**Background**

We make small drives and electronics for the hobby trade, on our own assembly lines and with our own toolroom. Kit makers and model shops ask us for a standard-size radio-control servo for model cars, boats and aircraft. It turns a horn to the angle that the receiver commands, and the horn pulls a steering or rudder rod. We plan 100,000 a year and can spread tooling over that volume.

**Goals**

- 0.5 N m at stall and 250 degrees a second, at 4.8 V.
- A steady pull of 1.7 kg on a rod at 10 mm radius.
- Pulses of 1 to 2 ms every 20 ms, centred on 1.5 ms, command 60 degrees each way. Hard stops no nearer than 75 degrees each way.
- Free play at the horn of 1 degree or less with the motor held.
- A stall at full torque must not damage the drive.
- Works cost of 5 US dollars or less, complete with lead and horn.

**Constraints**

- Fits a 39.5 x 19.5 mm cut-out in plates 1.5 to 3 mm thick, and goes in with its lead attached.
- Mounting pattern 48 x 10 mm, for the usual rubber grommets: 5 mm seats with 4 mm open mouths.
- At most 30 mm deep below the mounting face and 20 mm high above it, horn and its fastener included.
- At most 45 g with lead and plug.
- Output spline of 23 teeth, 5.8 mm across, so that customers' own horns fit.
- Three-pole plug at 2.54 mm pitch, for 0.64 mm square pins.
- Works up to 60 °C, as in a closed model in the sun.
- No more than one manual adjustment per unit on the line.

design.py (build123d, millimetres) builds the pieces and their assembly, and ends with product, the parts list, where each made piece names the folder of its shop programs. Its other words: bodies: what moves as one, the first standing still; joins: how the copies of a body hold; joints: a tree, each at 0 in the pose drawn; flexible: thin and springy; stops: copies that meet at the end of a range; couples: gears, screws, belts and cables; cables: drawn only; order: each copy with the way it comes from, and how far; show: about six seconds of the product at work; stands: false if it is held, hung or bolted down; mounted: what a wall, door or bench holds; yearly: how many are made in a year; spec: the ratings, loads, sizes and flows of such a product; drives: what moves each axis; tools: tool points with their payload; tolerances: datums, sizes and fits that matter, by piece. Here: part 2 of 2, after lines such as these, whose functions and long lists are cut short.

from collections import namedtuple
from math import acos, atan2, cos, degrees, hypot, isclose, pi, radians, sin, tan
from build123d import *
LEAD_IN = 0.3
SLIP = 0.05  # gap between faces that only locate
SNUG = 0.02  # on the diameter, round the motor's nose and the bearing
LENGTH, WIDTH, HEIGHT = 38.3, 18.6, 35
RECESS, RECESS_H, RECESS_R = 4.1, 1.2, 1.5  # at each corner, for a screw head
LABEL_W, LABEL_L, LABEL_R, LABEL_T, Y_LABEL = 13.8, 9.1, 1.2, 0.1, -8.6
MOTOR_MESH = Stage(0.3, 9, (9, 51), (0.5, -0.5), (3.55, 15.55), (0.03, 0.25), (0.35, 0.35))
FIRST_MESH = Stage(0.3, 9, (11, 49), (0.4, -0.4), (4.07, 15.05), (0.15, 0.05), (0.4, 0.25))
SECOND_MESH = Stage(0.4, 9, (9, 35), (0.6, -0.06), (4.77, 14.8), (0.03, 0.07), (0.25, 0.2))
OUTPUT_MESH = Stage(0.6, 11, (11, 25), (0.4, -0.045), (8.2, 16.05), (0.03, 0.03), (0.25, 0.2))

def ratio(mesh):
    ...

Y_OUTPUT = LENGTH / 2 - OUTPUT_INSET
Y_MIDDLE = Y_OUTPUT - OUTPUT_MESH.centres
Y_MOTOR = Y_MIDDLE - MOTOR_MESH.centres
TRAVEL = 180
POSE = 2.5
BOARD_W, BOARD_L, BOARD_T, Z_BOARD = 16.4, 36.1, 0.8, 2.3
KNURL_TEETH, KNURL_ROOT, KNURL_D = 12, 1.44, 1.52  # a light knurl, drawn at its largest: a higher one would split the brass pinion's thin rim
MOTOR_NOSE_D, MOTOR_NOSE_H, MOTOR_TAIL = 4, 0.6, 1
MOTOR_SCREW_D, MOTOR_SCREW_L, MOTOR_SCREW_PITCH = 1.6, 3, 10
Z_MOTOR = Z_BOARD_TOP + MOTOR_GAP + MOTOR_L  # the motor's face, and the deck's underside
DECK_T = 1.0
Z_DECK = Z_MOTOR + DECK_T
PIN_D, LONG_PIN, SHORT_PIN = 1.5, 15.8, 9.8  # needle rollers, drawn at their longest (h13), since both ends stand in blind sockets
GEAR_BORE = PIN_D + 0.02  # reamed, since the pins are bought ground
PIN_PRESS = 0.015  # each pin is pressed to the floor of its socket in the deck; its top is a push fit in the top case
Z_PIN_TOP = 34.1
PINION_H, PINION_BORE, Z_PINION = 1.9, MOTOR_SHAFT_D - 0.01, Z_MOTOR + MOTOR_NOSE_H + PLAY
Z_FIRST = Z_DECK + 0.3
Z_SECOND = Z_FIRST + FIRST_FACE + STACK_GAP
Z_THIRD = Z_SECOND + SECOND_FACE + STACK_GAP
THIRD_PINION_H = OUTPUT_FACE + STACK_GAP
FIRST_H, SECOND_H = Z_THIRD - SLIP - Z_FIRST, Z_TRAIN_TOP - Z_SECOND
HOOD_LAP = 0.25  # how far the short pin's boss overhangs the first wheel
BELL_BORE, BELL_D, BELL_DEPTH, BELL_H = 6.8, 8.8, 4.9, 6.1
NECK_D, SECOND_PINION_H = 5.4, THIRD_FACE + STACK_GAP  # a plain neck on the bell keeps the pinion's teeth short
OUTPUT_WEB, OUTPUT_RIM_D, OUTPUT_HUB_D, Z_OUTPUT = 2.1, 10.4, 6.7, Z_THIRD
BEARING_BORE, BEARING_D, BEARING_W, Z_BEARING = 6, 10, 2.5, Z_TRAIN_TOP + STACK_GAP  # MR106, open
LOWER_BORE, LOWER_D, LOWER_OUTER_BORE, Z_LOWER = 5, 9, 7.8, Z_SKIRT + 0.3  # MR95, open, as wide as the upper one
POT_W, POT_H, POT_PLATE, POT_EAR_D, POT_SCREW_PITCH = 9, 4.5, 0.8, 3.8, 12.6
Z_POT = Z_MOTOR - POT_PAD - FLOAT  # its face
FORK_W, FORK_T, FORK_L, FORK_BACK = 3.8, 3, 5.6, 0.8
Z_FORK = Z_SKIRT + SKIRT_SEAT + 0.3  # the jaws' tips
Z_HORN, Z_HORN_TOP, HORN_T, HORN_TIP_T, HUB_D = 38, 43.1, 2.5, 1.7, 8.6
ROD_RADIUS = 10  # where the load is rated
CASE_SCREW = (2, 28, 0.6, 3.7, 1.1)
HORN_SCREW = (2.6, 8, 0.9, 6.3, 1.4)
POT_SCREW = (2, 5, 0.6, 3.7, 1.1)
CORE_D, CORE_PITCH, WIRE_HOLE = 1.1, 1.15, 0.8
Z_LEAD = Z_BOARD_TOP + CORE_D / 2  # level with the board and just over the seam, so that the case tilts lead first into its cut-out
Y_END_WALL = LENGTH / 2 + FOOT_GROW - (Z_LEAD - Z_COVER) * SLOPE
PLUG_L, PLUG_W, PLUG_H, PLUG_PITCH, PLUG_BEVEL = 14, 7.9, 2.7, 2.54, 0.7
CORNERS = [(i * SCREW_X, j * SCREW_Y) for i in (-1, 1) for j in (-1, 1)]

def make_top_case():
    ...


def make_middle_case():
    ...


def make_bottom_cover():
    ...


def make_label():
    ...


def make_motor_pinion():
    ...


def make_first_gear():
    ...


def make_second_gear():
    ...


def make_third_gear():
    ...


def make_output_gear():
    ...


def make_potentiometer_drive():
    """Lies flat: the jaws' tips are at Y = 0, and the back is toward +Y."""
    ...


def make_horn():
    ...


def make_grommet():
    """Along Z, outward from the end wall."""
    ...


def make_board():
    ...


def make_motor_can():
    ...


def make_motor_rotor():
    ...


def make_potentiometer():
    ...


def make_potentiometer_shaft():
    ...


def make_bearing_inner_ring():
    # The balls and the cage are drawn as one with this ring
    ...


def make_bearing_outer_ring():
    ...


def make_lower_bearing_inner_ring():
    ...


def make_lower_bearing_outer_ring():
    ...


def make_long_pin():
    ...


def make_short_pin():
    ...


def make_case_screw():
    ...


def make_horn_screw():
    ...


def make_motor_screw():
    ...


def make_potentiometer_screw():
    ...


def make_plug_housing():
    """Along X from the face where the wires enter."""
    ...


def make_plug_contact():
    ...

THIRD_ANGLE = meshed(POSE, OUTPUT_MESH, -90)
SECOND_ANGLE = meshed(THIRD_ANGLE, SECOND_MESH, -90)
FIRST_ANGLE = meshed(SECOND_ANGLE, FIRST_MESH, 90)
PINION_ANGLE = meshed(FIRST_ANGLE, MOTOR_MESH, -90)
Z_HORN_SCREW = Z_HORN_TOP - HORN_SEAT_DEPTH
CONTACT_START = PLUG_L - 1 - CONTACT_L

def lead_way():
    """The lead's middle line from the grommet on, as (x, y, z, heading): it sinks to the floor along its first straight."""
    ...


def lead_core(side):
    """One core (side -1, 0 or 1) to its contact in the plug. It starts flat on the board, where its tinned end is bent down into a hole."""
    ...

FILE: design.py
if __name__ == "__main__":
    case_screw, motor_screw, pot_screw, contact = make_case_screw(), make_motor_screw(), make_potentiometer_screw(), make_plug_contact()
    *plug_at, plug_heading = lead_way()[-1]
    plug = Location(plug_at, (0, 0, plug_heading))
    assembly = Compound(children=[
        Location() * make_middle_case(),  # Middle case-1
        Location() * make_top_case(),  # Top case-1
        Location() * make_bottom_cover(),  # Bottom cover-1
        Location((0, Y_LABEL, HEIGHT - SLIP - LABEL_T)) * make_label(),  # Label-1
        *[Location((x, y, RECESS_H), (180, 0, 0)) * case_screw for x, y in CORNERS],  # Case screw
        Location((0, 0, Z_BOARD)) * make_board(),  # Board-1
        Location((0, Y_MOTOR, Z_MOTOR)) * make_motor_can(),  # Motor can-1
        Location((0, Y_MOTOR, Z_MOTOR)) * make_motor_rotor(),  # Motor rotor-1
        *[Location((side * MOTOR_SCREW_PITCH / 2, Y_MOTOR, Z_DECK)) * motor_screw for side in (-1, 1)],  # Motor screw
        Location((0, Y_MOTOR, Z_PINION), (0, 0, PINION_ANGLE)) * make_motor_pinion(),  # Motor pinion-1
        Location((0, Y_MIDDLE, Z_PIN_TOP - LONG_PIN)) * make_long_pin(),  # Long pin-1
        Location((0, Y_MOTOR, Z_PIN_TOP - SHORT_PIN)) * make_short_pin(),  # Short pin-1
        Location((0, Y_MIDDLE, Z_FIRST), (0, 0, FIRST_ANGLE)) * make_first_gear(),  # First gear-1
        Location((0, Y_MOTOR, Z_SECOND), (0, 0, SECOND_ANGLE)) * make_second_gear(),  # Second gear-1
        Location((0, Y_MIDDLE, Z_THIRD), (0, 0, THIRD_ANGLE)) * make_third_gear(),  # Third gear-1
        Location((0, Y_OUTPUT, Z_OUTPUT), (0, 0, POSE)) * make_output_gear(),  # Output gear-1
        Location((0, Y_OUTPUT, Z_BEARING)) * make_bearing_inner_ring(),  # Bearing inner ring-1
        Location((0, Y_OUTPUT, Z_BEARING)) * make_bearing_outer_ring(),  # Bearing outer ring-1
        Location((0, Y_OUTPUT, Z_LOWER)) * make_lower_bearing_inner_ring(),  # Lower bearing inner ring-1
        Location((0, Y_OUTPUT, Z_LOWER)) * make_lower_bearing_outer_ring(),  # Lower bearing outer ring-1
        Location((0, Y_OUTPUT, Z_POT)) * make_potentiometer(),  # Potentiometer-1
        Location((0, Y_OUTPUT, Z_POT), (0, 0, POSE)) * make_potentiometer_shaft(),  # Potentiometer shaft-1
        *[Location((0, Y_OUTPUT + side * POT_SCREW_PITCH / 2, Z_POT - POT_H - POT_PLATE), (180, 0, 0)) * pot_screw for side in (-1, 1)],  # Potentiometer screw
        Location((0, Y_OUTPUT, Z_FORK), (0, 0, POSE)) * Location((0, FORK_T / 2, 0), (90, 0, 0)) * make_potentiometer_drive(),  # Potentiometer drive-1
        Location((0, Y_OUTPUT, Z_HORN), (0, 0, POSE)) * make_horn(),  # Horn-1
        Location((0, Y_OUTPUT, Z_HORN_SCREW), (0, 0, POSE)) * make_horn_screw(),  # Horn screw-1
        Location((0, Y_END_WALL, Z_LEAD), (-90, 0, 0)) * make_grommet(),  # Grommet-1
        plug * make_plug_housing(),  # Plug housing-1
        *[plug * Location((CONTACT_START, side * PLUG_PITCH, 0)) * contact for side in (-1, 0, 1)],  # Plug contact
    ])

CASE = {"material": "PA6-GF30", "finish": "black plastic"}
HARD_STEEL = {"material": "bearing steel 100Cr6", "finish": "steel"}
MOTOR = f"brushed DC motor 15 x 16, knurled shaft {KNURL_D} 0 / -0.01, 4.8 V, 9800 rpm, 1 A and 3.6 mN m at stall"
POT = "rotary potentiometer 5 kohm linear, 220 degrees, 9 mm, flatted shaft, 1 mN m, two ears, three legs 11 mm"
BEARING = "ball bearing MR106 6 x 10 x 2.5, open"
LOWER_BEARING = "ball bearing MR95 5 x 9 x 2.5, open"
ROLLER_LIMITS = "DIN 5402-3, diameter 0 / -0.002, length h13"
PLUG = "servo lead with 3-pole plug, 2.54 mm pitch, 6 V 3 A"
SEAT_POSITION, BORE_POSITION = 0.1, 0.06  # diameters of the tolerance zones
STALL = 0.5  # N m
ROD_POINT = [ROD_RADIUS * cos(radians(POSE)), Y_OUTPUT + ROD_RADIUS * sin(radians(POSE)), Z_HORN_TOP - HORN_T / 2]
Z_AXIS = [0, 0, 1]
ABOVE, BELOW = [0, 0, 1], [0, 0, -1]


def forming_thread(screw):
    return [{"male": True, "d": screw[0], "pitch": -screw[2], "from": [0, 0, 0], "to": [0, 0, -screw[1]]}]


def hinge(name, y, z, **more):
    return {"name": name, "type": "hinge", "on": "case", "moves": name, "at": [0, y, z], "axis": Z_AXIS, **more}


def located(y, z, d, zone):
    return {"at": [0, y, z], "d": d, "position": zone}


def copies(name, count):
    return [f"{name}-{k + 1}" for k in range(count)]


product = {
    "name": "Standard analog RC servo",
    "yearly": 100000,
    "pieces": {
        "Top case": {"folder": "top_case", **CASE},
        "Middle case": {"folder": "middle_case", **CASE},
        "Bottom cover": {"folder": "bottom_cover", **CASE},
        "Label": {"folder": "label", "material": "PET", "finish": "#3c3c3e plastic"},
        "Horn": {"folder": "horn", "material": "PA6", "finish": "#f0f0f2 plastic"},
        # Teeth of acetal would yield in the two slow gears at stall, so these are filled.
        # These two are gear compounds with PTFE in them, and run in grease
        "Output gear": {"folder": "output_gear", "material": "PBT-GF30", "finish": "white plastic"},
        "Third gear": {"folder": "third_gear", "material": "PA6-GF30", "finish": "#ece8dc plastic"},
        # Acetal would yield in the two fast gears too, at stall and 60 °C
        "Second gear": {"folder": "second_gear", "material": "PEEK", "finish": "#cbb994 plastic"},
        "First gear": {"folder": "first_gear", "material": "PEEK", "finish": "#c4b08a plastic"},
        "Potentiometer drive": {"folder": "potentiometer_drive", "material": "acetal (POM)", "finish": "white plastic", "flexible": True},
        "Motor pinion": {"folder": "motor_pinion", "material": "brass C360", "finish": "brass"},
        "Grommet": {"folder": "grommet", "material": "rubber NBR", "finish": "black rubber"},
        "Board": {"folder": "board", "material": "FR4", "finish": "green plastic"},
        "Motor can": {"bought": MOTOR, "material": "steel", "finish": "zinc steel", "grams": 9.5,
                      "threads": [{"male": False, "d": MOTOR_SCREW_D, "pitch": 0.35, "from": [side * MOTOR_SCREW_PITCH / 2, 0, 0],
                                   "to": [side * MOTOR_SCREW_PITCH / 2, 0, -MOTOR_SCREW_L]} for side in (-1, 1)]},
        "Motor rotor": {"bought": MOTOR, "material": "steel", "finish": "steel", "grams": 3.5},
        "Potentiometer": {"bought": POT, "material": "PBT-GF30", "finish": "black plastic", "grams": 1.2},
        "Potentiometer shaft": {"bought": POT, "material": "brass", "finish": "brass", "grams": 0.8},
        "Bearing inner ring": {"bought": BEARING, **HARD_STEEL, "grams": 0.28},
        "Bearing outer ring": {"bought": BEARING, **HARD_STEEL, "grams": 0.28},
        "Lower bearing inner ring": {"bought": LOWER_BEARING, **HARD_STEEL, "grams": 0.25},
        "Lower bearing outer ring": {"bought": LOWER_BEARING, **HARD_STEEL, "grams": 0.25},
        "Long pin": {"bought": f"hardened and ground needle roller {PIN_D} x {LONG_PIN}, {ROLLER_LIMITS}", **HARD_STEEL, "grams": 0.22},
        "Short pin": {"bought": f"hardened and ground needle roller {PIN_D} x {SHORT_PIN}, {ROLLER_LIMITS}", **HARD_STEEL, "grams": 0.14},
        "Case screw": {"bought": "thread-forming screw 2 x 28, low pan head, cross recess", "material": "steel", "finish": "nickel",
                       "grams": 0.6, "threads": forming_thread(CASE_SCREW)},
        "Horn screw": {"bought": "thread-forming screw 2.6 x 8, truss head, cross recess", "material": "steel", "finish": "blackened steel",
                       "grams": 0.5, "threads": forming_thread(HORN_SCREW)},
        "Motor screw": {"bought": f"ISO7045 M{MOTOR_SCREW_D}x{MOTOR_SCREW_L}"},  # fitted with thread lock, which is not listed
        "Potentiometer screw": {"bought": "thread-forming screw 2 x 5, low pan head, cross recess", "material": "steel", "finish": "nickel",
                                "grams": 0.15, "threads": forming_thread(POT_SCREW)},
        "Plug housing": {"bought": PLUG, "material": "PA6", "finish": "black plastic", "grams": 0.2},
        "Plug contact": {"bought": PLUG, "material": "brass", "finish": "gold", "grams": 0.08},
    },
    "bodies": {
        "case": ["Middle case-1"],
        "output": ["Output gear-1", "Horn-1", "Horn screw-1", "Bearing inner ring-1", "Lower bearing outer ring-1",
                   "Potentiometer drive-1", "Potentiometer shaft-1"],
        "third gear": ["Third gear-1"],
        "second gear": ["Second gear-1"],
        "first gear": ["First gear-1"],
        "rotor": ["Motor rotor-1", "Motor pinion-1"],
    },
    "joins": [
        ["Motor pinion-1", "Motor rotor-1", "press"],
        ["Bearing inner ring-1", "Output gear-1", "press"],
        ["Lower bearing outer ring-1", "Output gear-1", "press"],
        ["Lower bearing inner ring-1", "Middle case-1", "press"],
        ["Long pin-1", "Middle case-1", "press"],
        ["Short pin-1", "Middle case-1", "press"],
        ["Potentiometer drive-1", "Output gear-1", "press"],
        ["Potentiometer shaft-1", "Potentiometer drive-1", "clamp"],
        ["Motor can-1", "Board-1", "solder"],  # at the motor's two tabs
        ["Potentiometer-1", "Board-1", "solder"],  # at its three legs
        ["Label-1", "Top case-1", "glue"],
    ],
    # The seats and bores that set the fine gears' centres are held closer than other moulded sizes, as in any gear housing
    "tolerances": {
        "Middle case": {"features": [located(Y_MOTOR, Z_MOTOR + DECK_T / 2, MOTOR_NOSE_D + SNUG, SEAT_POSITION),
                                     located(Y_MIDDLE, Z_PIN_TOP - LONG_PIN + PIN_D, PIN_D - PIN_PRESS, SEAT_POSITION),
                                     located(Y_MOTOR, Z_PIN_TOP - SHORT_PIN + PIN_D, PIN_D - PIN_PRESS, SEAT_POSITION)]},
        "Top case": {"features": [located(y, Z_PIN_TOP - LEAD_IN, PIN_D, SEAT_POSITION) for y in (Y_MIDDLE, Y_MOTOR)]},
        "First gear": {"features": [located(0, FIRST_H / 2, GEAR_BORE, BORE_POSITION)]},
        "Second gear": {"features": [located(0, SECOND_H - SECOND_PINION_H / 2, GEAR_BORE, BORE_POSITION)]},
        "Third gear": {"features": [located(0, THIRD_PINION_H / 2, GEAR_BORE, BORE_POSITION)]},
    },
    "joints": [
        hinge("output", Y_OUTPUT, Z_BEARING, range=[-TRAVEL / 2 - POSE, TRAVEL / 2 - POSE]),
        hinge("third gear", Y_MIDDLE, Z_THIRD),
        hinge("second gear", Y_MOTOR, Z_SECOND + BELL_H),
        hinge("first gear", Y_MIDDLE, Z_FIRST),
        hinge("rotor", Y_MOTOR, Z_MOTOR),
    ],
    "stops": [{"joint": "output", "at": way * TRAVEL / 2 - POSE, "between": ["Output gear-1", "Top case-1"]} for way in (-1, 1)],
    "couples": [
        {"follows": "third gear", "drive": "output", "ratio": -ratio(OUTPUT_MESH), "between": ["Third gear-1", "Output gear-1"]},
        {"follows": "second gear", "drive": "third gear", "ratio": -ratio(SECOND_MESH), "between": ["Second gear-1", "Third gear-1"]},
        {"follows": "first gear", "drive": "second gear", "ratio": -ratio(FIRST_MESH), "between": ["First gear-1", "Second gear-1"]},
        {"follows": "rotor", "drive": "first gear", "ratio": -ratio(MOTOR_MESH), "between": ["Motor pinion-1", "First gear-1"]},
    ],
    # Behind the bridge the motor gives 3.5 mN m: through 223 : 1, at 90% a mesh, that is the stall torque. A third of it is the steady load.
    "drives": [{"joint": "output", "by": ["Motor can-1", "Motor rotor-1"], "rated": 0.17, "peak": STALL, "speed": 250, "brake": False}],
    # The horn carries no weight: a rod pulls it sideways, with 1.7 kg steadily and 5.1 kg at stall
    "tools": [{"on": "Horn-1", "at": ROD_POINT, "payload_kg": 1.7}],
    # Supply: 4.8 V from the receiver, 1 A at stall, by the plug and the red and brown cores to J1.
    # Command: 1 to 2 ms pulses by the orange core to J1, and on to the servo chip U1, an M51660L.
    # Motor: soldered into the board at M1, driven by the bridge Q1 to Q4 (4 A); while that is off, R11 and R12 hold its tabs at U1's 2.5 V.
    # Potentiometer: fed from U1's 2.5 V regulator, 0.4 mA, and read by U1; its legs are soldered into the board at RV1.
    # There is no brake, fuse or stop button: without pulses U1 drives nothing, and resistors on all gates hold the bridge off.
    "cables": [{"d": CORE_D, "finish": f"{colour} plastic", "through": lead_core(side)} for side, colour in ((-1, "brown"), (0, "red"), (1, "orange"))],
    "order": [
        {"put": ["Middle case-1"]},
        {"group": "drive", "steps": [
            {"put": ["Motor can-1", "Motor rotor-1"]},
            {"put": ["Motor pinion-1"], "from": ABOVE, "travel": 5},
        ]},
        {"put": ["@drive"], "from": BELOW, "travel": 25},
        {"put": copies("Motor screw", 2), "from": ABOVE, "travel": 12},
        {"put": ["Potentiometer-1", "Potentiometer shaft-1"], "from": BELOW, "travel": 32},
        {"put": copies("Potentiometer screw", 2), "from": BELOW, "travel": 22},
        # Plug, grommet and board come as one, on the lead
        {"put": ["Plug housing-1", *copies("Plug contact", 3)], "from": ABOVE, "travel": 50},
        {"put": ["Grommet-1"], "from": BELOW, "travel": 10},
        {"put": ["Board-1"], "from": BELOW, "travel": 12},  # over the motor's tabs and the potentiometer's legs, which are soldered from below
        {"put": ["First gear-1"], "path": [[0, HOOD_LAP + 0.1, 0], [0, 0, 10]]},  # lowered beside the hood, then slid under it
        {"put": ["Long pin-1", "Short pin-1"], "from": ABOVE, "travel": 12},
        {"put": ["Second gear-1"], "from": ABOVE, "travel": 12},
        {"group": "shaft", "steps": [
            {"put": ["Output gear-1"]},
            {"put": ["Potentiometer drive-1"], "from": BELOW, "travel": 12},
            {"put": ["Lower bearing inner ring-1", "Lower bearing outer ring-1"], "from": BELOW, "travel": 10},
        ]},
        {"put": ["@shaft"], "from": ABOVE, "travel": 12},  # the jaws slide onto the blade with 1 N; the lower bearing is pressed onto the boss, through its balls
        {"put": ["Third gear-1"], "from": ABOVE, "travel": 18},
        {"put": ["Bearing inner ring-1", "Bearing outer ring-1"], "from": ABOVE, "travel": 10},
        {"put": ["Top case-1"], "from": ABOVE, "travel": 22},
        {"put": ["Bottom cover-1"], "from": BELOW, "travel": 8},  # once the neutral is set at the trimmer under the board
        {"put": copies("Case screw", 4), "from": BELOW, "travel": 30},
        {"put": ["Label-1"], "from": ABOVE, "travel": 8},
        {"put": ["Horn-1"], "from": ABOVE, "travel": 6},
        {"put": ["Horn screw-1"], "from": ABOVE, "travel": 10},
    ],
    "show": [
        {"move": {"output": 60 - POSE}, "seconds": 1},
        {"move": {"output": -60 - POSE}, "seconds": 1.5},
        {"move": {"output": 85 - POSE}, "seconds": 1.3},
        {"move": {"output": -85 - POSE}, "seconds": 1.3},
        {"move": {"output": 0}, "seconds": 1},
    ],
    "spec": {
        "grams": 38.5,
        "volts": 4.8, "watts": 4.8,
        "work": [{"drive": "rotor", "by": "motor", "out": "output", "travel": TRAVEL, "newtons": 1000 * STALL, "rated": 3.6}],
        "loads": [{"joint": "output", "newton_metres": STALL},
                  {"on": "Horn-1", "newtons": 1000 * STALL / ROD_RADIUS, "way": [0, -1, 0], "at": ROD_POINT}],
    },
    "stands": False, "mounted": ["Top case-1"],  # in use it is screwed down by its tabs; loose, it stands on its cover
}
